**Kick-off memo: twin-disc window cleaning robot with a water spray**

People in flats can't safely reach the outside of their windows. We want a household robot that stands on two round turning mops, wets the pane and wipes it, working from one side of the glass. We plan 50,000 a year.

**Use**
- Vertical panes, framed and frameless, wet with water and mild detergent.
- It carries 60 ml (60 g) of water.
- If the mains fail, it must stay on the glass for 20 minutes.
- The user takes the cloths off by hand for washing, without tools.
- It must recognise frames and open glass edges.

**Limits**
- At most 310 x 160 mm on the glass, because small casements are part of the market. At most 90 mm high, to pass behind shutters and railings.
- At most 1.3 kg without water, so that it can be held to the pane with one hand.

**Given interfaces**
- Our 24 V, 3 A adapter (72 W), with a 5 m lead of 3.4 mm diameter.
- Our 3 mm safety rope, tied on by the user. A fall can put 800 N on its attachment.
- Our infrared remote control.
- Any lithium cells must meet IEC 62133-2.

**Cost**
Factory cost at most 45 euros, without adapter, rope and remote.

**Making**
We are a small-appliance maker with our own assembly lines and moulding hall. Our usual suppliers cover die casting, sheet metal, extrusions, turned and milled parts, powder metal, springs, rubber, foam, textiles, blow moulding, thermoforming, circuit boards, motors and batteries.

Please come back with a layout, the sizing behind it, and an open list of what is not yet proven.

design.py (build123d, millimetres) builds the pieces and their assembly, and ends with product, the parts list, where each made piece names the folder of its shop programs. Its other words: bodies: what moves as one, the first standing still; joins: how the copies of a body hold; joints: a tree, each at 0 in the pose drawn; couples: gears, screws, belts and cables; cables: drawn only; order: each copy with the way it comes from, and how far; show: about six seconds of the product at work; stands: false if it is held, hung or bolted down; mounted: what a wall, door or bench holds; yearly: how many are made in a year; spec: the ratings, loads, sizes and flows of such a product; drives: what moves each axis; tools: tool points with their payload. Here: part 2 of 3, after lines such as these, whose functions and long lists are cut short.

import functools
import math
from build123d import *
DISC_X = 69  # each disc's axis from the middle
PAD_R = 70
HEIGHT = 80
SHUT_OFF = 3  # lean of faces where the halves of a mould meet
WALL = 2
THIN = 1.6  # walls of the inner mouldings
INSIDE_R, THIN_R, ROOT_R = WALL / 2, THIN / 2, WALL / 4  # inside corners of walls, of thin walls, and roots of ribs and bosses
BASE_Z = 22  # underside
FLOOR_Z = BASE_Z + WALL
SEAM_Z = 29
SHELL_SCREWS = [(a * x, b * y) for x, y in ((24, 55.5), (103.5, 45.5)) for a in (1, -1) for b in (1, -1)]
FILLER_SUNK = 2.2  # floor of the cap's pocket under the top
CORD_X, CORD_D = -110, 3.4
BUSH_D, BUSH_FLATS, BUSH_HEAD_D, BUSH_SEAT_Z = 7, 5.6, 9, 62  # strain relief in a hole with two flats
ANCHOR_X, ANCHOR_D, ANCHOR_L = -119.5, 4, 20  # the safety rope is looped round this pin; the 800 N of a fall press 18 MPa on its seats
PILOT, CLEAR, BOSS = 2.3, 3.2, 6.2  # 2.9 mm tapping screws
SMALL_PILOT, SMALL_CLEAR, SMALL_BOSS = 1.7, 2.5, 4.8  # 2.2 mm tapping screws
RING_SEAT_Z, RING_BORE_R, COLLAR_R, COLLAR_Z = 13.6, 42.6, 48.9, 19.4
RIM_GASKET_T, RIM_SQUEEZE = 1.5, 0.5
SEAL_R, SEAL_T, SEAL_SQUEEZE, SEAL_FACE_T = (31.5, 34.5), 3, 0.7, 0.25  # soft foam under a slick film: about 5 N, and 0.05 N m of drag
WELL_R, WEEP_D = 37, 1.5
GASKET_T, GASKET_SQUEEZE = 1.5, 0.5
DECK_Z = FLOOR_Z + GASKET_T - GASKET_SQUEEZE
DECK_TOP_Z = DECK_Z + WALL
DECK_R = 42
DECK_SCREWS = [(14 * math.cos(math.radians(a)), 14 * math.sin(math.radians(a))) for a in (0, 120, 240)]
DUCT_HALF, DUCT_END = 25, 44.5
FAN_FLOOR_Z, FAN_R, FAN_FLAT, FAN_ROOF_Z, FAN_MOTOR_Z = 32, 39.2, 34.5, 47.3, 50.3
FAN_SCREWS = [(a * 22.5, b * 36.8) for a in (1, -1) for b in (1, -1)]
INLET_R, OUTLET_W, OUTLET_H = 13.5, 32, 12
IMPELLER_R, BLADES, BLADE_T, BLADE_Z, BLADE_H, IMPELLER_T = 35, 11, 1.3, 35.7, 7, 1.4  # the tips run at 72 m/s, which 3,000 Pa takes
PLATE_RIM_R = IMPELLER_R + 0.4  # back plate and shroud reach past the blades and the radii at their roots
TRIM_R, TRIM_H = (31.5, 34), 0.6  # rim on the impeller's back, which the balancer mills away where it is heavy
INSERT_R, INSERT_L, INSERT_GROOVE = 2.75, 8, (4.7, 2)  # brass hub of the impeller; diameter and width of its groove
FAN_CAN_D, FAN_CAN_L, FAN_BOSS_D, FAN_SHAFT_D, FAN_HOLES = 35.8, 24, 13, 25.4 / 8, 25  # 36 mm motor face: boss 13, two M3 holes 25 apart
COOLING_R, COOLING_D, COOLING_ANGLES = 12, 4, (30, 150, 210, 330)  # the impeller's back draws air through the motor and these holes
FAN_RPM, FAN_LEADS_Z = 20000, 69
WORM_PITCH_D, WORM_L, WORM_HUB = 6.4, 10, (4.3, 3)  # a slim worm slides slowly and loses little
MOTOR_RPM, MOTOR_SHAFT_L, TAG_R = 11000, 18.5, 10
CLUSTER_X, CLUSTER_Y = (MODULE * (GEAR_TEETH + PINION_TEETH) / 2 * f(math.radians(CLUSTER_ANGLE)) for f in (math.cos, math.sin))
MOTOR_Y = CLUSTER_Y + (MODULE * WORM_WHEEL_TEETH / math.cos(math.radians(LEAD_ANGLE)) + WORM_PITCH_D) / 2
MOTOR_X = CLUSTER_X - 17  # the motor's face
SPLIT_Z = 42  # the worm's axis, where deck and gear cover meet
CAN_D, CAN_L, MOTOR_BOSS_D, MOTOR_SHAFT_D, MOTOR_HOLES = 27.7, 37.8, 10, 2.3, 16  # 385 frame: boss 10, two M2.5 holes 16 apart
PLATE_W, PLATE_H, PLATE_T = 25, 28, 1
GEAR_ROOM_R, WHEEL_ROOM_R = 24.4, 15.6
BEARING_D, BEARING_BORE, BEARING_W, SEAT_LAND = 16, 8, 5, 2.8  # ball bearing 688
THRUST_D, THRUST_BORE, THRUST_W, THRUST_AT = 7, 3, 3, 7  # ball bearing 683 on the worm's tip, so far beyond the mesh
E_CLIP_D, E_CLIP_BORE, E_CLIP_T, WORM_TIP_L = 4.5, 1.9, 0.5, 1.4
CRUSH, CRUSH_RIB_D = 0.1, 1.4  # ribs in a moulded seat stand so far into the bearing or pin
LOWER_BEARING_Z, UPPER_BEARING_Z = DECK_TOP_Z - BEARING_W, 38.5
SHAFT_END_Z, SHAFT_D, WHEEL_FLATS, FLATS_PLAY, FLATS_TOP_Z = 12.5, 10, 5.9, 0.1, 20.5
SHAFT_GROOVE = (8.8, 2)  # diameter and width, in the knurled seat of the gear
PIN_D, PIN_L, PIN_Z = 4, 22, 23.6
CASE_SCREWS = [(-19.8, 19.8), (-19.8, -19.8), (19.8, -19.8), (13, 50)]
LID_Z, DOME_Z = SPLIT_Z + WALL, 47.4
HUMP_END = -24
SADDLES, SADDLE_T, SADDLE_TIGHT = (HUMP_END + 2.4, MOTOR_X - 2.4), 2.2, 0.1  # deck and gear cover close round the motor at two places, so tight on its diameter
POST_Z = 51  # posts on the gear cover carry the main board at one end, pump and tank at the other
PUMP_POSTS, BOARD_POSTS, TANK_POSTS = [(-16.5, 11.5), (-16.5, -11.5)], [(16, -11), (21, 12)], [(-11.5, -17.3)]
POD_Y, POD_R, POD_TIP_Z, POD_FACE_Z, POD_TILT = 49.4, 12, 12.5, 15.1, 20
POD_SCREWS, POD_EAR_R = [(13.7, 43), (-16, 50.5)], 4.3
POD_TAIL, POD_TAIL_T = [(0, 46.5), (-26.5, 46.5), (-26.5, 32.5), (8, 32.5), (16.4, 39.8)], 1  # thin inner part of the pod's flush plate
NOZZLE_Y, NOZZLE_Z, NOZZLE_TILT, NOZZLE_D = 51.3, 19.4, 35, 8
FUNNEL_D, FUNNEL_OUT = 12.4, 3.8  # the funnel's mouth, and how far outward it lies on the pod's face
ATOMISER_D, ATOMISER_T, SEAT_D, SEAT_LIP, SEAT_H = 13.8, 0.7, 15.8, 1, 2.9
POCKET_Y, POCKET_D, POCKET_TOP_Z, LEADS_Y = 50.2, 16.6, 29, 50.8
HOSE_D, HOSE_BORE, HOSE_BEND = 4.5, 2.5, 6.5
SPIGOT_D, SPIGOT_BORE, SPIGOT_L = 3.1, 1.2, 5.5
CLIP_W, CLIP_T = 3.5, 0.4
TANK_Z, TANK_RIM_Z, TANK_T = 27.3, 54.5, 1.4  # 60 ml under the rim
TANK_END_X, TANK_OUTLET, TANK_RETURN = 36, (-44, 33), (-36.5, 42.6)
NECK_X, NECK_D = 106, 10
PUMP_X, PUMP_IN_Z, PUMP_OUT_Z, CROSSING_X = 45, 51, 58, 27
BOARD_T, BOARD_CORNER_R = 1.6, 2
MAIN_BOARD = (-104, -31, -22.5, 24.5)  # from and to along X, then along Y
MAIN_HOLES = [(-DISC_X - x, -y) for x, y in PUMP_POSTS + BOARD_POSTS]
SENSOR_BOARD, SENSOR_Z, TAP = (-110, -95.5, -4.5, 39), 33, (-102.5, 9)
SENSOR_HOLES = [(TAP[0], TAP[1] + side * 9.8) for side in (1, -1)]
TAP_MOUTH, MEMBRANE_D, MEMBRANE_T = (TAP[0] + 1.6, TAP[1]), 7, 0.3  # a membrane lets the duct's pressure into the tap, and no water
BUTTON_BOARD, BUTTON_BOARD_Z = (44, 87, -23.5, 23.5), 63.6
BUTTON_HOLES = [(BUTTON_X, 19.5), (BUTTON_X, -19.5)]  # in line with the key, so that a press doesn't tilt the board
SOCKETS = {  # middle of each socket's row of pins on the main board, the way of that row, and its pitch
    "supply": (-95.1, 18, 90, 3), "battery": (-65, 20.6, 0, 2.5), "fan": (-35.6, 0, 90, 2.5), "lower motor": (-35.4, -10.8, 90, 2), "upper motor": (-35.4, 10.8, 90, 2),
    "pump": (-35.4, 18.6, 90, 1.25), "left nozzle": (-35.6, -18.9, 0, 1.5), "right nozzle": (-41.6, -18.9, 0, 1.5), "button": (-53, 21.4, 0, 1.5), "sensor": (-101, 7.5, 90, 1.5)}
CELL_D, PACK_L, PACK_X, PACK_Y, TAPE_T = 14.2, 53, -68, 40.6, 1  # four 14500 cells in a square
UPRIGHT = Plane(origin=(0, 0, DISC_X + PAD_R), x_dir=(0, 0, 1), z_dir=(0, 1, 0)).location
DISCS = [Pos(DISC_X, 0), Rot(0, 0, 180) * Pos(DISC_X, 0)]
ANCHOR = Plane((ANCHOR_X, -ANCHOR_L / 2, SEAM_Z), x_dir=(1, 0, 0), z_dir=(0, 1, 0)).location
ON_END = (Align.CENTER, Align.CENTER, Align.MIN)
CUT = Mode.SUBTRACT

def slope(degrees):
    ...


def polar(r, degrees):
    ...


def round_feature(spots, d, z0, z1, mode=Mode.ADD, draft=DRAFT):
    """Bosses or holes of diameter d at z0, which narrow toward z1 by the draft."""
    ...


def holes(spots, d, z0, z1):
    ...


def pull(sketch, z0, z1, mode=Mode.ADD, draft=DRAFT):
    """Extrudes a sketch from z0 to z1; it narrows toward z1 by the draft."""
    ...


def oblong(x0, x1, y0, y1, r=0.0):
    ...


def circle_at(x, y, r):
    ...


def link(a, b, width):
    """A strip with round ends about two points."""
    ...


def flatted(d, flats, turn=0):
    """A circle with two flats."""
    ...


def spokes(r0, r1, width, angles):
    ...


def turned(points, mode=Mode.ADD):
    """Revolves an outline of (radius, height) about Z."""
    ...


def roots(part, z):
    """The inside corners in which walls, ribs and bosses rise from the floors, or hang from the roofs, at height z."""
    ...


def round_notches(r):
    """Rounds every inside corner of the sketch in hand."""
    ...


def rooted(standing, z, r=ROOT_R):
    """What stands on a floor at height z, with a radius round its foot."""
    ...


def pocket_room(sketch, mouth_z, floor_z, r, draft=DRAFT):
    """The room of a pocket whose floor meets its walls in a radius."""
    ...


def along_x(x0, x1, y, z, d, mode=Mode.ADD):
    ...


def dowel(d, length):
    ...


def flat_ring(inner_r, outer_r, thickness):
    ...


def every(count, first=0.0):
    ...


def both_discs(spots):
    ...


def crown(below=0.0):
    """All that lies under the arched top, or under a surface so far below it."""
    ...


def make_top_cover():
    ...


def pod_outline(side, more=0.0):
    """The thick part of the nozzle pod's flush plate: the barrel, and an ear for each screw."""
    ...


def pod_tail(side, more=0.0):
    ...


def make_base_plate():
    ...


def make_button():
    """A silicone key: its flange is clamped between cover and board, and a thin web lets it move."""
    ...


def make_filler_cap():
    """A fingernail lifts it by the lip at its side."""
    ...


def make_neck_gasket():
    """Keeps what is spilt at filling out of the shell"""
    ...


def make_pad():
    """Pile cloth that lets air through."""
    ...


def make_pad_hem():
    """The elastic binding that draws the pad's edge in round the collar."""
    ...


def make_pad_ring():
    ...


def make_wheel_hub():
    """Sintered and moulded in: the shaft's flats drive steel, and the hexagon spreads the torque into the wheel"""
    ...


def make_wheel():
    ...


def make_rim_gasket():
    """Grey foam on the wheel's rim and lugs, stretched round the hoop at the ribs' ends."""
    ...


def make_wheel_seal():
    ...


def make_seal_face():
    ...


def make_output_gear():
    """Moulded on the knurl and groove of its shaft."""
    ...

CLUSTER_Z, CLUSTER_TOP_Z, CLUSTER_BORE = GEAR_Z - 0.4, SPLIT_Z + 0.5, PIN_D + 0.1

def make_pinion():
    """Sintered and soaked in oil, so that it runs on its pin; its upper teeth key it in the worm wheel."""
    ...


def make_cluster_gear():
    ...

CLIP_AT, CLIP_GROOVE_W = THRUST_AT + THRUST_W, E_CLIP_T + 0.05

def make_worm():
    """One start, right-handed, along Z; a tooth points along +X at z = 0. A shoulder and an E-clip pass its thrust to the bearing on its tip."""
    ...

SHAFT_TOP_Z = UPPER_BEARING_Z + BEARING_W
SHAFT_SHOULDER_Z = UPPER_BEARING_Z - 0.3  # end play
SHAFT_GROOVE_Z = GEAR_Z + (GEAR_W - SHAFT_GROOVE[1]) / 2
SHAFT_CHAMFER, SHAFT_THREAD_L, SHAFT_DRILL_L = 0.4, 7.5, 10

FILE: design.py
def make_output_shaft():
    journal, c = BEARING_BORE / 2, SHAFT_CHAMFER
    with BuildPart() as part:
        turned([(0, SHAFT_END_Z), (journal - c, SHAFT_END_Z), (journal, SHAFT_END_Z + c), (journal, DECK_TOP_Z), (SHAFT_D / 2, DECK_TOP_Z), (SHAFT_D / 2, SHAFT_SHOULDER_Z),
                (journal, SHAFT_SHOULDER_Z), (journal, SHAFT_TOP_Z - c), (journal - c, SHAFT_TOP_Z), (0, SHAFT_TOP_Z)])
        for side in (1, -1):
            pull(oblong(-SHAFT_D, SHAFT_D, side * WHEEL_FLATS / 2, side * SHAFT_D), SHAFT_END_Z, FLATS_TOP_Z, CUT, 0)
        add(Pos(0, 0, SHAFT_GROOVE_Z) * flat_ring(SHAFT_GROOVE[0] / 2, SHAFT_D, SHAFT_GROOVE[1]), mode=CUT)
        turned([(0, SHAFT_END_Z), (1.5, SHAFT_END_Z), (1.5, SHAFT_END_Z + SHAFT_THREAD_L), (1.25, SHAFT_END_Z + SHAFT_THREAD_L), (1.25, SHAFT_END_Z + SHAFT_DRILL_L), (0, SHAFT_END_Z + SHAFT_DRILL_L + 1.25 / slope(59))], CUT)  # M3
    return part.part


def make_motor_plate():
    with BuildPart() as part:
        with BuildSketch():
            RectangleRounded(PLATE_H, PLATE_W, 1)
            Circle(MOTOR_BOSS_D / 2 + 0.05, mode=CUT)
            with GridLocations(MOTOR_HOLES, 0, 2, 1):
                Circle(1.35, mode=CUT)
        extrude(amount=PLATE_T)
    return part.part


# ======================================================================= duct deck, gear cover and fan
WORM_ROOM = (MOTOR_X + PLATE_T, CLUSTER_X + WORM_L / 2 + 0.6, MOTOR_Y - 9, MOTOR_Y + 5.6)
THRUST_HOUSE = (CLUSTER_X, CLUSTER_X + CLIP_AT + WORM_TIP_L + 1.8, MOTOR_Y - 5.3, MOTOR_Y + 5.3)
PLATE_SLOT = (MOTOR_X - 0.2, MOTOR_X + PLATE_T + 0.2, MOTOR_Y - PLATE_W / 2 - 0.25, MOTOR_Y + PLATE_W / 2 + 0.25)
PLATE_HOUSE = (MOTOR_X - 2.2, MOTOR_X + PLATE_T + 2.2, MOTOR_Y - CAN_D / 2 - 1.9, MOTOR_Y + CAN_D / 2 + 1.9)
CRADLE_D = CAN_D + 0.3


def grown(box, by):
    return box[0] - by, box[1] + by, box[2] - by, box[3] + by


def ribbed_seat(d, ribs, mouth_z, floor_z):
    """The room of a seat for a bearing or pin: a free bore, and crush ribs with a lead-in that take up the moulding's scatter."""
    land_z = floor_z + math.copysign(SEAT_LAND, mouth_z - floor_z)
    spots = [polar(d / 2 - CRUSH + CRUSH_RIB_D / 2, a) for a in every(ribs, 180 / ribs)]
    with BuildPart() as part:
        round_feature([(0, 0)], d + 0.25, mouth_z, floor_z, draft=0.8)
        round_feature(spots, CRUSH_RIB_D, floor_z, land_z, CUT, 0)
        round_feature(spots, CRUSH_RIB_D, land_z, mouth_z, CUT, 10)
    return part.part


def bearing_seat(mouth_z, floor_z, mode):
    """The outer ring stops on a shoulder, with a relief under the inner ring."""
    add(ribbed_seat(BEARING_D, 8, mouth_z, floor_z), mode=mode)
    round_feature([(0, 0)], BEARING_D - 3, floor_z, floor_z + math.copysign(0.6, floor_z - mouth_z), mode, 5)


def drive_room():
    """The seats that deck and gear cover share: the motor's cradle with crush ribs in both saddles, and the worm's bearing between two shoulders."""
    axis, clip = (MOTOR_Y, SPLIT_Z), CLUSTER_X + CLIP_AT
    with BuildPart() as part:
        along_x(HUMP_END - 2, MOTOR_X + 0.5, *axis, CRADLE_D)
        for x in SADDLES:
            for y, z in (polar((CAN_D - SADDLE_TIGHT + CRUSH_RIB_D) / 2, a) for a in (55, 125, 235, 305)):
                along_x(x, x + SADDLE_T, MOTOR_Y + y, SPLIT_Z + z, CRUSH_RIB_D, CUT)
        along_x(CLUSTER_X, clip + 1, *axis, THRUST_D - 1.3)
        along_x(clip - THRUST_W, clip, *axis, THRUST_D)
        along_x(clip, clip + WORM_TIP_L + 0.4, *axis, THRUST_BORE + 0.8)
    return part.part


def case_floor():
    with BuildSketch() as sketch:
        Circle(DECK_R)
        add(oblong(HUMP_END - 1, CLUSTER_X + 1, 0, PLATE_HOUSE[3] + 1.2, 3))
    return sketch.sketch


def case_outline():
    """Walls, saddle and screw bosses of one gearbox, which run into each other with a radius."""
    with BuildSketch() as sketch:
        Circle(GEAR_ROOM_R + THIN + 0.25)
        with Locations((CLUSTER_X, CLUSTER_Y)):
            Circle(WHEEL_ROOM_R + THIN + 0.25)
        with Locations(*CASE_SCREWS):
            Circle(BOSS / 2 + 0.2)
        add([oblong(*grown(WORM_ROOM, THIN + 0.25), 2), oblong(*grown(PLATE_HOUSE, 0.2), 0.5), oblong(*THRUST_HOUSE, 4), oblong(SADDLES[0], SADDLES[0] + SADDLE_T, CASE_SCREWS[0][1], PLATE_HOUSE[3], 0.5)])
        round_notches(INSIDE_R)
    return sketch.sketch


def gear_case():
    """The lower half of one gearbox, solid, as it stands on the deck."""
    with BuildPart() as walls:
        pull(case_outline(), DECK_Z, SPLIT_Z, draft=0.7)
    with BuildPart() as part:
        add(rooted(walls.part, DECK_TOP_Z, THIN_R))
        pull(case_floor(), DECK_TOP_Z, SPLIT_Z, Mode.INTERSECT, 0)
        pull(case_floor(), DECK_Z, DECK_TOP_Z, draft=0)
        add(walls.part)
        round_feature([(0, 0)], BEARING_D + 3.6, DECK_Z, LOWER_BEARING_Z - 1.5)
        round_feature([(CLUSTER_X, CLUSTER_Y)], PIN_D + 4, DECK_Z, PIN_Z - 1.6)
        fillet(roots(part, DECK_Z), ROOT_R)
    return part.part


def gear_room():
    """What is hollow in the lower half of one gearbox."""
    with BuildPart() as pads:
        round_feature(DECK_SCREWS, BOSS + 3.2, DECK_TOP_Z, DECK_TOP_Z + WALL, draft=0)
        round_feature([(CLUSTER_X, CLUSTER_Y)], PIN_D + 3.4, DECK_TOP_Z, CLUSTER_Z - 0.1, draft=0)
    with BuildPart() as part:
        for room in (circle_at(0, 0, GEAR_ROOM_R), circle_at(CLUSTER_X, CLUSTER_Y, WHEEL_ROOM_R), oblong(WORM_ROOM[0] - 0.5, *WORM_ROOM[1:], 1.2)):
            add(pocket_room(room, SPLIT_Z, DECK_TOP_Z, THIN_R, 0.7))
        pull(oblong(*PLATE_SLOT), SPLIT_Z, SPLIT_Z - PLATE_H / 2, draft=0.6)
        add(drive_room())
        round_feature([(CLUSTER_X + THRUST_AT + 2.4, MOTOR_Y)], 4.8, DECK_Z, SPLIT_Z - THRUST_D / 2 - THIN)
        add(rooted(pads.part, DECK_TOP_Z), mode=CUT)
        bearing_seat(DECK_TOP_Z, LOWER_BEARING_Z, Mode.ADD)
        round_feature([(0, 0)], BEARING_D - 3.1, LOWER_BEARING_Z, LOWER_BEARING_Z - 1.5)
        add(Pos(CLUSTER_X, CLUSTER_Y) * ribbed_seat(PIN_D, 4, CLUSTER_Z - 0.1, PIN_Z))
        round_feature(DECK_SCREWS, BOSS + 0.2, DECK_Z, DECK_TOP_Z, draft=0)
        round_feature(DECK_SCREWS, CLEAR, DECK_TOP_Z, DECK_TOP_Z + WALL, draft=0)
        round_feature(CASE_SCREWS, PILOT + 0.1, SPLIT_Z, SPLIT_Z - 8.4, draft=0.6)
        round_feature(CASE_SCREWS, 3, DECK_Z, SPLIT_Z - 10)
    return part.part


def fan_outline(less=0.0):
    """The deck's platform under the fan, flattened to pass the nozzles."""
    with BuildSketch() as sketch:
        add(flatted(2 * (FAN_R - less), 2 * (FAN_FLAT - less)))
        fillet(sketch.vertices(), 12 - less)
    return sketch.sketch


def make_duct_deck():
    """Roof of the suction duct, floor of both gearboxes and of the fan."""
    with BuildSketch() as platform:  # with the fan's bosses on their webs
        add(fan_outline(-0.15))
        for x, y in FAN_SCREWS:
            add([circle_at(x, y, BOSS / 2 - 0.1), link((x, y), (0.85 * x, 0.85 * y), WALL)])
        round_notches(ROOT_R)
    with BuildPart() as duct:
        pull(oblong(-DUCT_END, DUCT_END, -DUCT_HALF, DUCT_HALF, 3), DECK_Z, FAN_FLOOR_Z)
    with BuildPart() as lip:
        round_feature([(0, 0)], 2 * INLET_R + 2.8, FAN_FLOOR_Z, FAN_FLOOR_Z + 2, draft=0)
    with BuildPart() as sensor_posts:  # the pressure tap, and the sensor board's bosses
        round_feature([TAP], 11.6, DECK_TOP_Z, SENSOR_Z)
        round_feature(SENSOR_HOLES, SMALL_BOSS, DECK_TOP_Z, SENSOR_Z)
    with BuildPart() as part:
        add(rooted(duct.part, DECK_TOP_Z, INSIDE_R))
        round_feature([(DISC_X, 0), (-DISC_X, 0)], 2 * DECK_R - INSIDE_R, DECK_TOP_Z, FAN_FLOOR_Z, Mode.INTERSECT)  # the root radius ends inside each floor's edge
        add([duct.part, rooted(sensor_posts.part, DECK_TOP_Z)])
        pull(platform.sketch, DECK_Z, FAN_FLOOR_Z)
        with Locations(*DISCS):
            add(gear_case())
            add(gear_room(), mode=CUT)
        holes(FAN_SCREWS, PILOT, DECK_Z, FAN_FLOOR_Z)
        for room in (fan_outline(WALL - 0.15), oblong(WALL - DUCT_END, DUCT_END - WALL, WALL - DUCT_HALF, DUCT_HALF - WALL, 1.5)):
            add(pocket_room(room, DECK_Z, FAN_FLOOR_Z - WALL, INSIDE_R), mode=CUT)
        # The fan's inlet lip, and two ridges that centre its housing
        add(rooted(lip.part, FAN_FLOOR_Z))
        turned([(0, FAN_FLOOR_Z - WALL), (INLET_R + 1.2, FAN_FLOOR_Z - WALL), (INLET_R, FAN_FLOOR_Z - 0.8), (INLET_R, FAN_FLOOR_Z + 2), (0, FAN_FLOOR_Z + 2)], CUT)
        with BuildSketch(Plane.XY.offset(FAN_FLOOR_Z)):
            Circle(FAN_R - WALL - 0.35)
            Circle(FAN_R - WALL - 1.7, mode=CUT)
            Rectangle(2 * FAN_R, 1.4 * FAN_R, mode=Mode.INTERSECT)
        extrude(amount=1.2)
        # The pressure tap's bore, with the seat of its O-ring
        holes([TAP], 9.1, SENSOR_Z, SENSOR_Z - 1.2)
        round_feature([TAP], 5.9, SENSOR_Z, DECK_Z + THIN, CUT)
        holes([TAP_MOUTH], 2, DECK_Z, DECK_Z + THIN)
        holes(SENSOR_HOLES, SMALL_PILOT, SENSOR_Z, DECK_TOP_Z)
    return part.part


def duct_outline(well_r, fan_less, half):
    with BuildSketch() as sketch:
        with GridLocations(2 * DISC_X, 0, 2, 1):
            Circle(well_r)
        add(fan_outline(fan_less))
        Rectangle(2 * DISC_X, 2 * half)
    return sketch.sketch


def make_duct_gasket():
    with BuildPart() as part:
        with BuildSketch():
            add(duct_outline(DECK_R, -0.4, DUCT_HALF + 1.5))
            add(duct_outline(WELL_R + 0.5, WALL + 1.2, DUCT_HALF - WALL - 1), mode=CUT)
        extrude(amount=GASKET_T)
    return part.part


def hump_end():
    """The leaning end of the motor's hump, facing the gears."""
    return Plane((HUMP_END, MOTOR_Y, SPLIT_Z), x_dir=(0, 1, 0), z_dir=(1, 0, -slope(SHUT_OFF)))


def make_gear_cover():
    house_z, posts = SPLIT_Z + PLATE_H / 2 + 0.1, PUMP_POSTS + BOARD_POSTS + TANK_POSTS
    with BuildPart() as hump:
        along_x(HUMP_END - 2, MOTOR_X, MOTOR_Y, SPLIT_Z, CRADLE_D + 2 * THIN)
        split(bisect_by=Plane.XY.offset(SPLIT_Z))
        split(bisect_by=hump_end())
    with BuildPart() as grid:
        with BuildSketch(Plane.XY.offset(LID_Z)):
            with GridLocations(23, 0, 2, 1), Locations((0, 0)):
                Rectangle(1.2, 2 * GEAR_ROOM_R)
            with GridLocations(0, 11.5, 1, 3):
                Rectangle(2 * GEAR_ROOM_R, 1.2)
            Circle(GEAR_ROOM_R, mode=Mode.INTERSECT)
        extrude(amount=1.4)
    with BuildPart() as part:
        round_feature([(0, 0)], 2 * (GEAR_ROOM_R + THIN), SPLIT_Z, LID_Z, draft=0)
        round_feature(CASE_SCREWS, BOSS + 0.6, SPLIT_Z, LID_Z, draft=0)
        pull(link(CASE_SCREWS[3], (CASE_SCREWS[3][0], MOTOR_Y), BOSS + 0.6), SPLIT_Z, LID_Z, draft=0)
        pull(oblong(HUMP_END + 1, 0, 16, PLATE_HOUSE[2] + 1), SPLIT_Z, LID_Z, draft=0)
        add([hump.part, grid.part])
        round_feature([(CLUSTER_X, CLUSTER_Y)], 2 * (WHEEL_ROOM_R + THIN), SPLIT_Z, DOME_Z)
        pull(oblong(*grown(WORM_ROOM, THIN), 2), SPLIT_Z, DOME_Z + 2.2)
        pull(oblong(*grown(THRUST_HOUSE, -0.15), 3.85), SPLIT_Z, SPLIT_Z + THRUST_D / 2 + THIN)
        pull(oblong(*PLATE_HOUSE), SPLIT_Z, house_z + THIN, draft=0.7)
        pull(oblong(MOTOR_X, MOTOR_X + PLATE_T + 4.6, MOTOR_Y - 5.3, MOTOR_Y + 5.3), SPLIT_Z, house_z - 1)  # over the motor's upper screw
        # Pilot ring and bearing boss under the lid
        turned([(GEAR_ROOM_R - 0.1, SPLIT_Z), (GEAR_ROOM_R - 0.12, SPLIT_Z - 1.5), (GEAR_ROOM_R - 0.5, SPLIT_Z - 2), (GEAR_ROOM_R - 1.5, SPLIT_Z - 2), (GEAR_ROOM_R - 1.5, SPLIT_Z)])
        round_feature([(0, 0)], BEARING_D + 3.6, SPLIT_Z, UPPER_BEARING_Z)
        round_feature([(0, 0)], BEARING_D + 3.6, LID_Z, SHAFT_TOP_Z + 2.2, draft=0)
        bearing_seat(UPPER_BEARING_Z, SHAFT_TOP_Z, CUT)
        # Room for worm wheel, worm, motor plate and motor
        round_feature([(CLUSTER_X, CLUSTER_Y)], 2 * WHEEL_ROOM_R, SPLIT_Z - 2, DOME_Z - THIN, CUT)
        pull(oblong(WORM_ROOM[0] - 0.5, *WORM_ROOM[1:]), SPLIT_Z, DOME_Z + 2.2 - THIN, CUT)
        pull(oblong(*PLATE_SLOT), SPLIT_Z, house_z, CUT, 0.6)
        pull(oblong(MOTOR_X + 0.5, MOTOR_X + PLATE_T + 2.9, MOTOR_Y - 3.6, MOTOR_Y + 3.6), SPLIT_Z, house_z - 1 - THIN, CUT)
        add(drive_room(), mode=CUT)
        round_feature([(CLUSTER_X, CLUSTER_Y)], PIN_D + 3.4, DOME_Z - THIN, CLUSTER_TOP_Z + 0.3, draft=0)
        holes([(CLUSTER_X, CLUSTER_Y)], PIN_D + 0.08, CLUSTER_TOP_Z, DOME_Z - THIN + 0.2)
        for spot in posts:
            on_dome = math.dist(spot, (CLUSTER_X, CLUSTER_Y)) < WHEEL_ROOM_R
            round_feature([spot], SMALL_BOSS + 0.2, DOME_Z if on_dome else LID_Z, POST_Z)
            round_feature([spot], SMALL_PILOT + 0.05, POST_Z, POST_Z - 5.6, CUT, 0.6)
            if not on_dome:
                round_feature([spot], 2.4, SPLIT_Z, POST_Z - 6.9, CUT)
        holes(CASE_SCREWS, CLEAR, SPLIT_Z, LID_Z)
    return part.part


def make_fan_housing():
    """A round can over the impeller, open toward each grip, with a collar round the motor."""
    roof, seat_r, collar_r = FAN_ROOF_Z - 1.8, FAN_CAN_D / 2 + 0.6, FAN_CAN_D / 2 + 2.2
    with BuildPart() as room:
        round_feature([(0, 0)], 2 * (FAN_R - WALL), FAN_FLOOR_Z, roof, draft=SHUT_OFF)
        fillet(room.faces().sort_by(Axis.Z)[-1].edges(), 1.2)
    with BuildPart() as part:
        round_feature([(0, 0)], 2 * FAN_R, FAN_FLOOR_Z, FAN_ROOF_Z, draft=SHUT_OFF)
        fillet(part.faces().sort_by(Axis.Z)[-1].edges(), 3)
        for x, y in FAN_SCREWS:
            pull(link((x, y), (0.85 * x, 0.85 * y), BOSS + 0.6), FAN_FLOOR_Z, FAN_FLOOR_Z + WALL, draft=0)
        turned([(0, roof), (collar_r + 4, roof), (collar_r + 4, FAN_ROOF_Z), (collar_r + 0.1, FAN_MOTOR_Z - 0.5), (collar_r - 0.1, FAN_MOTOR_Z + 9), (seat_r + 0.15, FAN_MOTOR_Z + 9), (seat_r, FAN_MOTOR_Z), (0, FAN_MOTOR_Z)])
        fillet(roots(part, FAN_FLOOR_Z + WALL) + roots(part, FAN_MOTOR_Z) + part.edges().filter_by_position(Axis.Z, FAN_MOTOR_Z - 0.6, FAN_MOTOR_Z - 0.4).filter_by(GeomType.CIRCLE), INSIDE_R)
        add(room.part, mode=CUT)
        turned([(0, roof), (collar_r + 3, roof), (seat_r + 0.6, FAN_MOTOR_Z - WALL), (0, FAN_MOTOR_Z - WALL)], CUT)
        pull(oblong(-OUTLET_W / 2, OUTLET_W / 2, -FAN_R - 1, FAN_R + 1), FAN_FLOOR_Z, FAN_FLOOR_Z + OUTLET_H, CUT, SHUT_OFF)
        pull(spokes(seat_r - 1, collar_r + 1, 8, every(4)), FAN_MOTOR_Z + 9, FAN_MOTOR_Z + 5, CUT, SHUT_OFF)
        holes([(0, 0)], FAN_BOSS_D + 0.1, roof, FAN_MOTOR_Z)
        holes([(0, FAN_HOLES / 2), (0, -FAN_HOLES / 2)], 3.4, roof, FAN_MOTOR_Z)
        holes([polar(COOLING_R, a) for a in COOLING_ANGLES], COOLING_D + 1, roof, FAN_MOTOR_Z)
        holes(FAN_SCREWS, CLEAR, FAN_FLOOR_Z, FAN_FLOOR_Z + WALL)
    return part.part


def blade_outlines():
    with BuildSketch() as sketch:
        for a in every(BLADES):
            with BuildLine(mode=Mode.PRIVATE) as camber:
                ThreePointArc(polar(INLET_R + 1, a), polar(24.5, a - 30), polar(IMPELLER_R - 1.2, a - 46))
            SlotArc(camber.edge(), BLADE_T)
    return sketch.sketch


IMPELLER_TOP_Z = BLADE_Z + BLADE_H + IMPELLER_T + 2


INSERT_BORE, INSERT_PILOT = FAN_SHAFT_D - 0.015, (3.3, 3.5)  # a free length guides the shaft in, and halves the force of the press


def make_impeller_hub():
    """Brass, moulded in: the knurl takes the torque and the groove the thrust, and the press fit doesn't creep."""
    top, bottom, bore = IMPELLER_TOP_Z, IMPELLER_TOP_Z - INSERT_L, INSERT_BORE / 2
    waist, high, low = INSERT_GROOVE[0] / 2, top - (INSERT_L - INSERT_GROOVE[1]) / 2, bottom + (INSERT_L - INSERT_GROOVE[1]) / 2
    pilot, land_z = INSERT_PILOT[0] / 2, top - INSERT_PILOT[1]
    with BuildPart() as part:
        turned([(bore, bottom), (INSERT_R, bottom), (INSERT_R, low), (waist, low), (waist, high), (INSERT_R, high), (INSERT_R, top),
                (pilot + 0.3, top), (pilot, top - 0.3), (pilot, land_z), (bore, land_z - (pilot - bore) / slope(59))])
    return part.part


def make_impeller():
    """Back plate, boss and blades that curve back from the turn about +Z."""
    plate, back, bottom, boss = BLADE_Z + BLADE_H, BLADE_Z + BLADE_H + IMPELLER_T, IMPELLER_TOP_Z - INSERT_L, INSERT_R + 2
    with BuildPart() as part:
        turned([(INSERT_R - 0.6, bottom), (boss - 0.2, bottom), (boss, plate), (PLATE_RIM_R, plate), (PLATE_RIM_R, back), (boss + 0.1, back), (boss, IMPELLER_TOP_Z), (INSERT_R - 0.6, IMPELLER_TOP_Z)])
        pull(blade_outlines(), plate, BLADE_Z, draft=0.8)
        fillet(roots(part, plate) + roots(part, back), IMPELLER_T / 2)
        add(Pos(0, 0, back) * flat_ring(*TRIM_R, TRIM_H))
        fillet(roots(part, back), TRIM_H / 2)
        add(make_impeller_hub(), mode=CUT)
    return part.part


def make_impeller_shroud():
    """The impeller's front plate; its neck runs round the deck's inlet lip, and a ridge centres it on the blades' tips."""
    neck, under = INLET_R + 2, BLADE_Z - IMPELLER_T
    with BuildPart() as part:
        turned([(neck, FAN_FLOOR_Z + 0.7), (neck + 1.2, FAN_FLOOR_Z + 0.7), (neck + 1.3, under), (PLATE_RIM_R, under), (PLATE_RIM_R, BLADE_Z + 0.6), (IMPELLER_R - 0.55, BLADE_Z + 0.6), (IMPELLER_R - 0.6, BLADE_Z), (neck, BLADE_Z)])
    return part.part


# ======================================================================= spray
def nozzle_plane(side, behind=0.0):
    """The front of the nozzle's seat, or a plane so far behind it; its Z points into the robot."""
    inward = (0, -side * math.sin(math.radians(NOZZLE_TILT)), math.cos(math.radians(NOZZLE_TILT)))
    return Plane((0, side * NOZZLE_Y, NOZZLE_Z), x_dir=(1, 0, 0), z_dir=inward).offset(behind)


def seat_stop(side, play):
    """The wall at the low side of the pod's pocket, on which the seat's rim rests."""
    across = nozzle_plane(side).y_dir * side
    return Plane(nozzle_plane(side).origin - across * (SEAT_D / 2 + play), z_dir=across)


def nozzle_pod(side):
    """The barrel in each notch between the pads: its funnel aims an ultrasonic nozzle outward at the glass."""
    screws = [(x, side * y) for x, y in POD_SCREWS]
    face = Plane((0, side * POD_Y, POD_FACE_Z), x_dir=(1, 0, 0), z_dir=(0, -side * slope(POD_TILT), 1))
    with BuildPart() as pocket:
        round_feature([(0, side * POCKET_Y)], POCKET_D + 0.2, POCKET_TOP_Z, POD_TIP_Z, draft=0.6)
        split(bisect_by=nozzle_plane(side))
        split(bisect_by=seat_stop(side, 0.05))
    with BuildPart() as part:
        round_feature([(0, side * POD_Y)], 2 * POD_R - 0.2, BASE_Z, POD_TIP_Z)
        split(bisect_by=face)
        fillet([e for e in part.edges() if e.geom_type != GeomType.LINE and e.bounding_box().max.Z < BASE_Z - 1], 1)
        pull(pod_outline(side), BASE_Z, FLOOR_Z, draft=0)
        pull(pod_tail(side), BASE_Z, BASE_Z + POD_TAIL_T, draft=0)
        round_feature([(0, side * POCKET_Y)], POCKET_D + 3.2, FLOOR_Z, POCKET_TOP_Z)
        add(pocket.part, mode=CUT)
        with BuildSketch(nozzle_plane(side)):
            Circle(NOZZLE_D / 2)
        with BuildSketch(face.offset(-0.3)), Locations((0, side * FUNNEL_OUT)):
            Circle(FUNNEL_D / 2)
        loft(mode=CUT)
        pull(oblong(-POCKET_D / 2 - 2, -POCKET_D / 2 + 1, side * LEADS_Y - 1.4, side * LEADS_Y + 1.4), POCKET_TOP_Z, NOZZLE_Z - 0.3, CUT)  # way for the atomiser's leads
        # A groove drains drips from the funnel toward the robot's lower end
        with Locations(face.location * Pos(0, side * 2.8, -0.4) * Rot(0, 0, side * 150) * Rot(0, 90, 0)):
            Cone(3.4, 1, 12.5, align=ON_END, mode=CUT)
        with Locations(*[Plane((x, y, BASE_Z), z_dir=(0, 0, -1)) for x, y in screws]):
            CounterSinkHole(1.4, 2.6, WALL, 90)
    return part.part


def make_left_nozzle_pod():
    return nozzle_pod(-1)


def make_right_nozzle_pod():
    return nozzle_pod(1)

def make_nozzle_seat():
    with BuildPart() as part:
        turned([(2.4, 0.3), (2.7, 0), (SEAT_D / 2, 0), (SEAT_D / 2, SEAT_H), (ATOMISER_D / 2 + 0.1, SEAT_H), (ATOMISER_D / 2 + 0.1, SEAT_LIP), (2.4, SEAT_LIP)])
        pull(spokes(NOZZLE_D / 2 + 1, SEAT_D, 2.6, (0, 180)), SEAT_H, 0, CUT, 0)  # notches for the atomiser's solder joints and leads
    return part.part


NOZZLE_SPIGOT_X, NOZZLE_SPIGOT_Y, RETAINER_TOP_Z = 3.5, 49.6, POCKET_TOP_Z + 1.4
NOZZLE_SPIGOTS = [(way * NOZZLE_SPIGOT_X, NOZZLE_SPIGOT_Y) for way in (1, -1)]


def make_nozzle_retainer():
    """Plugs the pod from behind and presses the O-ring on the atomiser. Water passes in at one spigot and out at the other, and takes any air along"""
    with BuildPart() as coring:
        round_feature([(0, POCKET_Y)], POCKET_D - 3, RETAINER_TOP_Z, POD_TIP_Z)
        split(bisect_by=nozzle_plane(1, SEAT_H + 1.5))
    with BuildPart() as part:
        round_feature([(0, POCKET_Y)], POCKET_D + 0.1, POCKET_TOP_Z, POD_TIP_Z, draft=0.6)
        split(bisect_by=nozzle_plane(1, SEAT_H))
        split(bisect_by=seat_stop(1, -0.05))
        round_feature([(0, POCKET_Y)], POCKET_D + 3, POCKET_TOP_Z, RETAINER_TOP_Z, draft=0)
        add(coring.part, mode=CUT)
        round_feature(NOZZLE_SPIGOTS, 5.2, NOZZLE_Z, RETAINER_TOP_Z)
        pull(link(*[(2 * x, y) for x, y in NOZZLE_SPIGOTS], THIN), NOZZLE_Z, RETAINER_TOP_Z)
        round_feature(NOZZLE_SPIGOTS, SPIGOT_D + 0.1, RETAINER_TOP_Z, RETAINER_TOP_Z + SPIGOT_L)
        split(bisect_by=nozzle_plane(1, SEAT_H))
        round_feature(NOZZLE_SPIGOTS, 2.6, NOZZLE_Z - 2, POCKET_TOP_Z, CUT)
        holes(NOZZLE_SPIGOTS, SPIGOT_BORE, POCKET_TOP_Z, RETAINER_TOP_Z + SPIGOT_L)
        for side in (1, -1):  # way out for the atomiser's leads
            pull(oblong(side * (POCKET_D / 2 + 0.1), side * POCKET_D, LEADS_Y - 1.4, LEADS_Y + 1.4), RETAINER_TOP_Z, POCKET_TOP_Z, CUT, 0)
    return part.part


def tank_outline(less=0.0):
    """A crescent round the upper gearbox"""
    with BuildSketch() as sketch:
        with BuildLine():
            Polyline((100, -41.6), (91, -52.6), (78, -55.4), (62, -55), (TANK_END_X, -50.4), (TANK_END_X, -26.6), (82, -26.6), (91.5, -24), (95.6, -14), (95.6, 4), (104.4, 15.5), (104.4, 28),
                     (114.6, 28), (118.4, 8), (118.4, -8), (115.8, -24), (110, -37), close=True)
        make_face()
        fillet(sketch.vertices(), 4.5)
        if less:
            offset(amount=-less)
    return sketch.sketch


TANK_EARS = [((DISC_X + x, y), root) for (x, y), root in zip(TANK_POSTS + BOARD_POSTS, ((DISC_X + TANK_POSTS[0][0], -28), (97, -11), (100, 7)))]


def make_water_tank():
    ports = [(TANK_END_X + (TANK_RIM_Z - z) * slope(0.7), y, z) for y, z in (TANK_OUTLET, TANK_RETURN)]
    with BuildPart() as part:
        pull(tank_outline(), TANK_RIM_Z, TANK_Z, draft=0.7)
        fillet(part.faces().sort_by(Axis.Z)[0].edges(), 1.5 * TANK_T)
        for spot, root in TANK_EARS:
            pull(link(spot, root, 7), TANK_RIM_Z, POST_Z)
            pull(link(spot, tuple((Vector(spot) + Vector(root)) / 2)[:2], SMALL_BOSS), TANK_RIM_Z, POST_Z + WALL, CUT)
        fillet(roots(part, POST_Z), TANK_T / 2)
        with Locations(*[Plane((x + 1, y, z), z_dir=(-1, 0, 0)) for x, y, z in ports]):
            Cone(SPIGOT_D / 2 + 0.05, SPIGOT_D / 2 - 0.05, SPIGOT_L + 1, align=ON_END)
        pull(tank_outline(TANK_T), TANK_RIM_Z, TANK_Z + TANK_T, CUT, 0.7)
        fillet(roots(part, TANK_Z + TANK_T), TANK_T / 2)
        for x, y, z in ports:
            along_x(x - SPIGOT_L - 1, x + TANK_T + 1, y, z, SPIGOT_BORE, CUT)
        holes([spot for spot, _ in TANK_EARS], SMALL_CLEAR, POST_Z, POST_Z + WALL)
    return part.part


def make_tank_lid():
    top = TANK_RIM_Z + TANK_T
    with BuildPart() as neck:
        round_feature([(NECK_X, 0)], NECK_D + 2 * TANK_T + 0.2, top, HEIGHT)
        add(crown(FILLER_SUNK + 0.2), mode=Mode.INTERSECT)
    with BuildPart() as part:
        pull(tank_outline(), TANK_RIM_Z, top, draft=0)
        pull(tank_outline(TANK_T + 0.1), TANK_RIM_Z, TANK_RIM_Z - 1.5, draft=0)  # tongue for the weld
        pull(tank_outline(TANK_T + 1.2), TANK_RIM_Z, TANK_RIM_Z - 1.5, CUT, 0)
        add(neck.part)
        round_feature([(NECK_X, 0)], NECK_D + 0.3, HEIGHT - 12, TANK_RIM_Z, CUT, 0.6)
    return part.part


def hose(*corners):
    """Silicone hose"""
    with BuildPart() as part:
        with BuildLine() as path:
            FilletPolyline(*corners, radius=HOSE_BEND) if len(corners) > 2 else Line(*corners)
        with BuildSketch(Plane(corners[0], z_dir=Vector(corners[1]) - Vector(corners[0]))):
            Circle(HOSE_D / 2)
            Circle(HOSE_BORE / 2, mode=CUT)
        sweep(path=path.line)
    return part.part


def make_suction_hose():
    turn_x = TANK_END_X - SPIGOT_L - HOSE_BEND
    return hose((TANK_END_X, *TANK_OUTLET), (turn_x, *TANK_OUTLET), (turn_x, TANK_OUTLET[0], PUMP_IN_Z), (turn_x, 0, PUMP_IN_Z), (PUMP_X - 0.3, 0, PUMP_IN_Z))


def down_to_nozzle(end, side):
    """The corners of a hose from beside the fan motor to one of a nozzle's spigots."""
    z = TANK_RETURN[1]
    corners = (CROSSING_X, 24, PUMP_OUT_Z), (18, 42, PUMP_OUT_Z - 2), (18, 46, z), (*NOZZLE_SPIGOTS[0], z), (*NOZZLE_SPIGOTS[0], RETAINER_TOP_Z + 0.3)
    return [(end * x, side * y, z) for x, y, z in corners]


def make_pressure_hose():
    return hose((PUMP_X - 0.3, 0, PUMP_OUT_Z), (CROSSING_X, 0, PUMP_OUT_Z), *down_to_nozzle(1, 1))


def make_cross_hose():
    return hose(*down_to_nozzle(-1, 1)[::-1], *down_to_nozzle(-1, -1))


def make_return_hose():
    """What the nozzles don't spray runs back to the tank, so that their meshes see under 2 kPa."""
    return hose((TANK_END_X, *TANK_RETURN), (TANK_END_X - 14, *TANK_RETURN), *down_to_nozzle(1, -1)[-2:])


# ======================================================================= boards
def bare_board(box, screws):
    with BuildPart() as part:
        pull(oblong(*box, BOARD_CORNER_R), 0, BOARD_T, draft=0)
        holes(screws, SMALL_CLEAR, 0, BOARD_T)
    return part.part


def make_main_board():
    with BuildPart() as part:
        add(bare_board(MAIN_BOARD, MAIN_HOLES))
        holes([(SOCKETS["supply"][0] - 4.32, SOCKETS["supply"][1])], 3, 0, BOARD_T)  # peg of the Micro-Fit 43650 socket
    return part.part


def make_button_board():
    return bare_board(BUTTON_BOARD, BUTTON_HOLES)


def turned_over(box):
    return box[0], box[1], -box[3], -box[2]


def make_sensor_board():
    """It lies parts down, with its pressure sensor in the tap."""
    return bare_board(turned_over(SENSOR_BOARD), [(x, -y) for x, y in SENSOR_HOLES])


def make_battery_tape():
    with BuildPart() as part:
        pull(oblong(4 - PACK_L / 2, PACK_L / 2 - 4, -CELL_D + 2, CELL_D - 2, 2), 0, TAPE_T, draft=0)
    return part.part


# ======================================================================= bought parts
def make_drive_motor_can():
    """385 motor, shaft along +Z from its face"""
    r = CAN_D / 2
    with BuildPart() as part:
        turned([(1.2, 2.6), (MOTOR_BOSS_D / 2 - 0.3, 2.6), (MOTOR_BOSS_D / 2, 2.3), (MOTOR_BOSS_D / 2, 0), (r - 0.8, 0), (r, -0.8), (r, -CAN_L), (4, -CAN_L), (4, -CAN_L - 2), (1.2, -CAN_L - 2),
                (1.2, 4 - CAN_L), (r - 4.6, 4 - CAN_L), (r - 4.6, -4), (1.2, -4)])
        holes([(MOTOR_HOLES / 2, 0), (-MOTOR_HOLES / 2, 0)], 2.5, 0, -3.5)
        for side in (1, -1):
            pull(oblong(side * TAG_R - 0.25, side * TAG_R + 0.25, -1.4, 1.4), -CAN_L, -CAN_L - 3.5, draft=0)  # solder tags
    return part.part


def make_drive_motor_rotor():
    s, r = MOTOR_SHAFT_D / 2, CAN_D / 2 - 5
    with BuildPart() as part:
        turned([(0, MOTOR_SHAFT_L), (s - 0.2, MOTOR_SHAFT_L), (s, MOTOR_SHAFT_L - 0.3), (s, -4.1), (2.5, -4.1), (2.5, -5.5), (r - 1.5, -5.5), (r, -8), (r, -26), (r - 1.5, -28.5), (3, -28.5), (3, 4.1 - CAN_L), (s, 4.1 - CAN_L), (s, -CAN_L - 2.2), (0, -CAN_L - 2.2)])
    return part.part


def make_fan_motor_can():
    """Shaft along -Z from its face"""
    r = FAN_CAN_D / 2
    with BuildPart() as part:
        turned([(1.65, -2), (FAN_BOSS_D / 2 - 0.3, -2), (FAN_BOSS_D / 2, -1.7), (FAN_BOSS_D / 2, 0), (r - 0.8, 0), (r, 0.8), (r, FAN_CAN_L - 0.8), (r - 0.8, FAN_CAN_L), (5.5, FAN_CAN_L), (5, FAN_CAN_L + 1.6), (1.65, FAN_CAN_L + 1.6),
                (1.65, FAN_CAN_L - 1.5), (r - 1.2, FAN_CAN_L - 1.5), (r - 1.2, 5), (1.65, 5)])
        holes([(0, FAN_HOLES / 2), (0, -FAN_HOLES / 2)], 3, 0, 4.6)
        holes([polar(COOLING_R, a) for a in COOLING_ANGLES], COOLING_D, 0, 5)
        pull(oblong(-r - 1, -r + 0.8, -3.6, 3.6), FAN_LEADS_Z - FAN_MOTOR_Z - 1.4, FAN_LEADS_Z - FAN_MOTOR_Z + 1.4, draft=0)  # sleeve of the leads
        with BuildSketch(Plane.XY.offset(FAN_CAN_L)):
            with PolarLocations(10, 4, 45):
                SlotOverall(8, 2.4, rotation=90)
        extrude(amount=-1.5, mode=CUT)
    return part.part


def make_fan_motor_rotor():
    s, r, tip = FAN_SHAFT_D / 2, FAN_CAN_D / 2 - 1.8, BLADE_Z + 1 - FAN_MOTOR_Z
    with BuildPart() as part:
        turned([(0, tip), (s - 0.3, tip), (s, tip + 0.4), (s, 5.1), (3, 5.1), (3, 6.5), (r, 6.5), (r, FAN_CAN_L - 3), (3, FAN_CAN_L - 3), (3, FAN_CAN_L - 1.6), (s, FAN_CAN_L - 1.6), (s, FAN_CAN_L + 1.6), (0, FAN_CAN_L + 1.6)])
    return part.part


def outer_ring(d, bore, width):
    with BuildPart() as part:
        turned([(bore / 2, 0), (d / 2 - 0.3, 0), (d / 2, 0.3), (d / 2, width - 0.3), (d / 2 - 0.3, width), (bore / 2, width)])
    return part.part


def make_bearing_inner():
    return flat_ring(BEARING_BORE / 2, 5.3, BEARING_W)


def make_bearing_outer():
    return outer_ring(BEARING_D, 11, BEARING_W)


def make_worm_bearing_inner():
    return flat_ring(THRUST_BORE / 2, 2.15, THRUST_W)


def make_worm_bearing_outer():
    return outer_ring(THRUST_D, 4.7, THRUST_W)


def make_worm_clip():
    """E-clip, open toward +X."""
    with BuildPart() as part:
        add(flat_ring(E_CLIP_BORE / 2, E_CLIP_D / 2, E_CLIP_T))
        pull(oblong(0, E_CLIP_D, -0.8, 0.8), 0, E_CLIP_T, CUT, 0)
    return part.part


def make_gear_pin():
    return dowel(PIN_D, PIN_L)


def make_rope_anchor_pin():
    return dowel(ANCHOR_D, ANCHOR_L)


def make_tap_membrane():
    with BuildPart() as part:
        Cylinder(MEMBRANE_D / 2, MEMBRANE_T, align=ON_END)
    return part.part


def cross_recess(top, size, deep):
    for turn in (0, 90):
        pull(flatted(size, size / 4.5, turn), top, top - deep, CUT, 0)


def pan_screw(d, length, head_d, head_h, point):
    """A cross-head screw; it bears on z = 0."""
    tip = 0.1 * d if point > d / 2 else d / 2 - point
    with BuildPart() as part:
        turned([(0, -length), (tip, -length), (d / 2, point - length), (d / 2, 0), (head_d / 2, 0), (head_d / 2, 0.55 * head_h), (0.32 * head_d, head_h), (0, head_h)])
        cross_recess(head_h, 0.55 * head_d, 0.55 * head_h)
    return part.part


def make_pod_screw():
    with BuildPart() as part:
        turned([(0, -8), (0.3, -8), (1.3, -6.4), (1.3, -1.3), (2.5, -0.1), (2.5, 0), (0, 0)])
        cross_recess(0, 3, 1.2)
    return part.part


def o_ring(bore, cord):
    with BuildPart() as part:
        Torus((bore + cord) / 2, cord / 2)
    return part.part


def make_atomiser():
    """Steel mesh disc: its plain back is wetted; the dimple and the piezo ring are on the dry front, at z = 0."""
    steel = ATOMISER_T - 0.2
    with BuildPart() as part:
        turned([(0, 0.1), (1.2, 0.2), (1.9, steel), (3, steel), (3, 0), (ATOMISER_D / 2, 0), (ATOMISER_D / 2, ATOMISER_T), (0, ATOMISER_T)])
    return part.part


def barbed_spigot(root, heading, length):
    r, neck = SPIGOT_D / 2, length - 2.5
    with BuildPart() as spigot:
        turned([(0, 0), (r - 0.15, 0), (r - 0.15, neck), (r + 0.15, neck), (r - 0.25, length), (0, length)])
    add(Plane(root, z_dir=heading).location * spigot.part)


def make_hose_clip():
    """Spring band clip with its two ears, along Z"""
    bore = HOSE_D / 2 - 0.1
    with BuildPart() as part:
        with BuildSketch():
            Circle(bore + CLIP_T)
            add(spokes(bore, bore + 3.5, CLIP_T, (-30, 30)))
            Circle(bore, mode=CUT)
        extrude(amount=CLIP_W)
    return part.part


def make_pump():
    """Micro diaphragm pump with its motor and mounting ears"""
    axis_z, ear_x = (PUMP_IN_Z + PUMP_OUT_Z) / 2, DISC_X + PUMP_POSTS[0][0]
    with BuildPart() as part:
        pull(oblong(PUMP_X, PUMP_X + 15, -6.5, 6.5, 1.5), axis_z - 6.5, axis_z + 6.5, draft=0)
        along_x(PUMP_X + 15, PUMP_X + 33, 0, axis_z, 12)
        pull(link((ear_x, PUMP_POSTS[0][1]), (ear_x, PUMP_POSTS[1][1]), 6), POST_Z, POST_Z + BOARD_T, draft=0)
        holes([(DISC_X + x, y) for x, y in PUMP_POSTS], SMALL_CLEAR, POST_Z, POST_Z + BOARD_T)
        for z in (PUMP_IN_Z, PUMP_OUT_Z):
            barbed_spigot((PUMP_X, 0, z), (-1, 0, 0), SPIGOT_L)
            along_x(PUMP_X - SPIGOT_L, PUMP_X + 4, 0, z, 1.6, CUT)
        holes([(PUMP_X + 4, 0)], 4, PUMP_IN_Z - 1, PUMP_OUT_Z + 1)
        for side in (1, -1):
            pull(oblong(PUMP_X + 33, PUMP_X + 35.5, side * 3.5 - 0.2, side * 3.5 + 0.2), axis_z - 0.8, axis_z + 0.8, draft=0)  # solder tags
    return part.part


def make_battery():
    with BuildPart() as part:
        with BuildSketch(Plane.YZ):
            with Locations((0, CELL_D)):
                RectangleRounded(2 * CELL_D, 2 * CELL_D, CELL_D / 2)
        extrude(amount=PACK_L / 2, both=True)
        fillet(part.faces().filter_by(Axis.X).edges(), 1.2)
    return part.part


def make_cord_bush():
    """Snap-in strain relief that grips the lead; its head bears on z = 0."""
    bore, neck = CORD_D / 2, BUSH_D / 2 - 0.05
    with BuildPart() as part:
        turned([(bore, 3.4), (bore + 1, 3.4), (BUSH_HEAD_D / 2, 1.2), (BUSH_HEAD_D / 2, 0), (neck, 0), (neck, -WALL), (neck + 0.55, -WALL), (neck + 0.55, -WALL - 0.4), (neck - 0.4, -WALL - 2.2), (bore, -WALL - 2.2)])
        for side in (1, -1):  # flats keep it from turning
            pull(oblong(-BUSH_D, BUSH_D, side * (BUSH_FLATS / 2 - 0.05), side * BUSH_D), 0, -WALL - 2.2, CUT, 0)
    return part.part


# ======================================================================= assembly
def at(x, y, z):
    """A point of the body's frame, as the robot stands."""
    return [y, z, x + DISC_X + PAD_R]


def way(x, y, z):
    return [y, z, x]


def screws_at(spots, z, flip=False):
    return [UPRIGHT * Pos(x, y, z) * Rot(180 * flip, 0, 0) for x, y in spots]


DRIVES = [UPRIGHT * disc for disc in DISCS]
MOTOR = Plane((MOTOR_X, MOTOR_Y, SPLIT_Z), x_dir=(0, 0, 1), z_dir=(1, 0, 0)).location
WORM = Plane((CLUSTER_X, MOTOR_Y, SPLIT_Z), x_dir=(0, -1, 0), z_dir=(1, 0, 0)).location
SIDES = [UPRIGHT * Rot(0, 0, 180), UPRIGHT]  # left and right nozzle
CLIPS = [  # on the plain moulded spigots of the tank and both nozzles
    *[UPRIGHT * Plane((TANK_END_X - 1, *port), x_dir=(0, 0, 1), z_dir=(-1, 0, 0)).location for port in (TANK_OUTLET, TANK_RETURN)],
    *[side * Pos(*spigot, RETAINER_TOP_Z + 1) * Rot(0, 0, -90) for side in SIDES for spigot in NOZZLE_SPIGOTS]]

if __name__ == "__main__":
    pad, hem, ring, wheel, seal = make_pad(), make_pad_hem(), make_pad_ring(), make_wheel(), make_wheel_seal()
    hub, rim_gasket, seal_face = make_wheel_hub(), make_rim_gasket(), make_seal_face()
    worm_inner, worm_outer, worm_clip = make_worm_bearing_inner(), make_worm_bearing_outer(), make_worm_clip()
    shaft, gear, pinion, cluster, worm, pin = make_output_shaft(), make_output_gear(), make_pinion(), make_cluster_gear(), make_worm(), make_gear_pin()
    gear_cover, plate, can, rotor = make_gear_cover(), make_motor_plate(), make_drive_motor_can(), make_drive_motor_rotor()
    inner, outer, clip = make_bearing_inner(), make_bearing_outer(), make_hose_clip()
    seat, atomiser, nozzle_ring, retainer, pod_screw = make_nozzle_seat(), make_atomiser(), o_ring(11, 1.5), make_nozzle_retainer(), make_pod_screw()
    long_screw, short_screw, small_screw = pan_screw(2.9, 9.5, 5.5, 2.4, 2.3), pan_screw(2.9, 8, 5.5, 2.4, 2.3), pan_screw(2.2, 6.5, 4.2, 1.8, 1.8)
    wheel_screw, fan_screw, motor_screw = pan_screw(3, 8, 5.6, 2.4, 0.35), pan_screw(3, 6, 5.6, 2.4, 0.35), pan_screw(2.5, 4, 5, 2.1, 0.3)
    bearing_places = [drive * Pos(0, 0, z) for drive in DRIVES for z in (LOWER_BEARING_Z, UPPER_BEARING_Z)]
    assembly = Compound(children=[
        UPRIGHT * make_base_plate(),  # Base plate-1
        UPRIGHT * make_top_cover(),  # Top cover-1
        *[drive * pad for drive in DRIVES],  # Pad
        *[drive * hem for drive in DRIVES],  # Pad hem
        *[drive * ring for drive in DRIVES],  # Pad ring
        *[drive * wheel for drive in DRIVES],  # Wheel
        *[drive * hub for drive in DRIVES],  # Wheel hub
        *[drive * Pos(0, 0, RING_SEAT_Z - RIM_GASKET_T) * rim_gasket for drive in DRIVES],  # Rim gasket
        *[drive * Pos(0, 0, SHAFT_END_Z - WALL) * Rot(180, 0, 0) * wheel_screw for drive in DRIVES],  # Wheel screw
        *[drive * Pos(0, 0, RING_SEAT_Z + WALL + SEAL_FACE_T) * seal for drive in DRIVES],  # Wheel seal
        *[drive * Pos(0, 0, RING_SEAT_Z + WALL) * seal_face for drive in DRIVES],  # Seal face
        UPRIGHT * Pos(0, 0, FLOOR_Z) * make_duct_gasket(),  # Duct gasket-1
        UPRIGHT * make_duct_deck(),  # Duct deck-1
        UPRIGHT * Pos(*TAP_MOUTH, DECK_Z - MEMBRANE_T) * make_tap_membrane(),  # Tap membrane-1
        *[place * short_screw for place in screws_at(both_discs(DECK_SCREWS), DECK_TOP_Z + WALL)],  # Deck screw
        *[place * inner for place in bearing_places],  # Bearing inner ring
        *[place * outer for place in bearing_places],  # Bearing outer ring
        *[drive * shaft for drive in DRIVES],  # Output shaft
        *[drive * gear for drive in DRIVES],  # Output gear
        *[drive * Pos(CLUSTER_X, CLUSTER_Y, PIN_Z) * pin for drive in DRIVES],  # Gear pin
        *[drive * Pos(CLUSTER_X, CLUSTER_Y) * pinion for drive in DRIVES],  # Pinion
        *[drive * Pos(CLUSTER_X, CLUSTER_Y) * cluster for drive in DRIVES],  # Cluster gear
        *[drive * WORM * worm for drive in DRIVES],  # Worm
        *[drive * WORM * Pos(0, 0, THRUST_AT) * worm_inner for drive in DRIVES],  # Worm bearing inner ring
        *[drive * WORM * Pos(0, 0, THRUST_AT) * worm_outer for drive in DRIVES],  # Worm bearing outer ring
        *[drive * WORM * Pos(0, 0, CLIP_AT) * worm_clip for drive in DRIVES],  # Worm clip
        *[drive * MOTOR * can for drive in DRIVES],  # Drive motor
        *[drive * MOTOR * rotor for drive in DRIVES],  # Drive motor rotor
        *[drive * MOTOR * plate for drive in DRIVES],  # Motor plate
        *[drive * MOTOR * Pos(side * MOTOR_HOLES / 2, 0, PLATE_T) * motor_screw for drive in DRIVES for side in (1, -1)],  # Drive motor screw
        *[drive * gear_cover for drive in DRIVES],  # Gear cover
        *[place * long_screw for place in screws_at(both_discs(CASE_SCREWS), LID_Z)],  # Gear cover screw
        UPRIGHT * make_fan_housing(),  # Fan housing-1
        UPRIGHT * Pos(0, 0, FAN_MOTOR_Z) * make_fan_motor_can(),  # Fan motor-1
        UPRIGHT * Pos(0, 0, FAN_MOTOR_Z) * make_fan_motor_rotor(),  # Fan motor rotor-1
        *[place * fan_screw for place in screws_at([(0, FAN_HOLES / 2), (0, -FAN_HOLES / 2)], FAN_MOTOR_Z - WALL, True)],  # Fan motor screw
        UPRIGHT * make_impeller_hub(),  # Impeller hub-1
        UPRIGHT * make_impeller(),  # Fan impeller-1
        UPRIGHT * make_impeller_shroud(),  # Impeller shroud-1
        *[place * short_screw for place in screws_at(FAN_SCREWS, FAN_FLOOR_Z + WALL)],  # Fan housing screw
        UPRIGHT * make_left_nozzle_pod(),  # Left nozzle pod-1
        UPRIGHT * make_right_nozzle_pod(),  # Right nozzle pod-1
        *[side * nozzle_plane(1).location * seat for side in SIDES],  # Nozzle seat
        *[side * nozzle_plane(1, SEAT_LIP).location * atomiser for side in SIDES],  # Atomiser
        *[side * nozzle_plane(1, (SEAT_LIP + ATOMISER_T + SEAT_H) / 2).location * nozzle_ring for side in SIDES],  # Nozzle O-ring
        *[side * retainer for side in SIDES],  # Nozzle retainer
        *[place * pod_screw for place in screws_at([(x, side * y) for side in (-1, 1) for x, y in POD_SCREWS], BASE_Z, True)],  # Pod screw
        UPRIGHT * make_water_tank(),  # Water tank-1
        UPRIGHT * make_tank_lid(),  # Tank lid-1
        UPRIGHT * Pos(NECK_X, 0, TANK_RIM_Z + TANK_T) * make_neck_gasket(),  # Neck gasket-1
        *[place * small_screw for place in screws_at([spot for spot, _ in TANK_EARS], POST_Z + WALL)],  # Tank screw
        UPRIGHT * make_filler_cap(),  # Filler cap-1
        UPRIGHT * make_pump(),  # Pump-1
        *[place * small_screw for place in screws_at([(DISC_X + x, y) for x, y in PUMP_POSTS], POST_Z + BOARD_T)],  # Pump screw
        UPRIGHT * make_suction_hose(),  # Suction hose-1
        UPRIGHT * make_pressure_hose(),  # Pressure hose-1
        UPRIGHT * make_cross_hose(),  # Cross hose-1
        UPRIGHT * make_return_hose(),  # Return hose-1
        *[place * clip for place in CLIPS],  # Hose clip
        UPRIGHT * Pos(0, 0, POST_Z) * make_main_board(),  # Main board-1
        *[place * small_screw for place in screws_at(MAIN_HOLES, POST_Z + BOARD_T)],  # Main board screw
        UPRIGHT * Pos(0, 0, SENSOR_Z + BOARD_T) * Rot(180, 0, 0) * make_sensor_board(),  # Sensor board-1
        UPRIGHT * Pos(*TAP, SENSOR_Z - 0.6) * o_ring(6, 1.5),  # Tap O-ring-1
        *[place * small_screw for place in screws_at(SENSOR_HOLES, SENSOR_Z + BOARD_T)],  # Sensor board screw
        UPRIGHT * Pos(PACK_X, PACK_Y, DECK_TOP_Z) * make_battery_tape(),  # Battery tape-1
        UPRIGHT * Pos(PACK_X, PACK_Y, DECK_TOP_Z + TAPE_T) * make_battery(),  # Battery-1
        UPRIGHT * make_button(),  # Button-1
        UPRIGHT * Pos(0, 0, BUTTON_BOARD_Z) * make_button_board(),  # Button board-1
        *[place * small_screw for place in screws_at(BUTTON_HOLES, BUTTON_BOARD_Z, True)],  # Button board screw
        UPRIGHT * Pos(CORD_X, 0, BUSH_SEAT_Z) * make_cord_bush(),  # Cord grommet-1
        UPRIGHT * ANCHOR * make_rope_anchor_pin(),  # Rope anchor pin-1
        *[place * long_screw for place in screws_at(SHELL_SCREWS, SEAM_Z - WALL, True)],  # Shell screw
    ])


# ======================================================================= product
WHITE, BLACK, BLUE = "#f4f4f2 plastic", "black plastic", "#0f86c8 plastic"
UP, DOWN = way(0, 0, 1), way(0, 0, -1)
ENDS = (("upper", 1, 1), ("lower", 2, -1))  # name, number of its copies, side of the waist
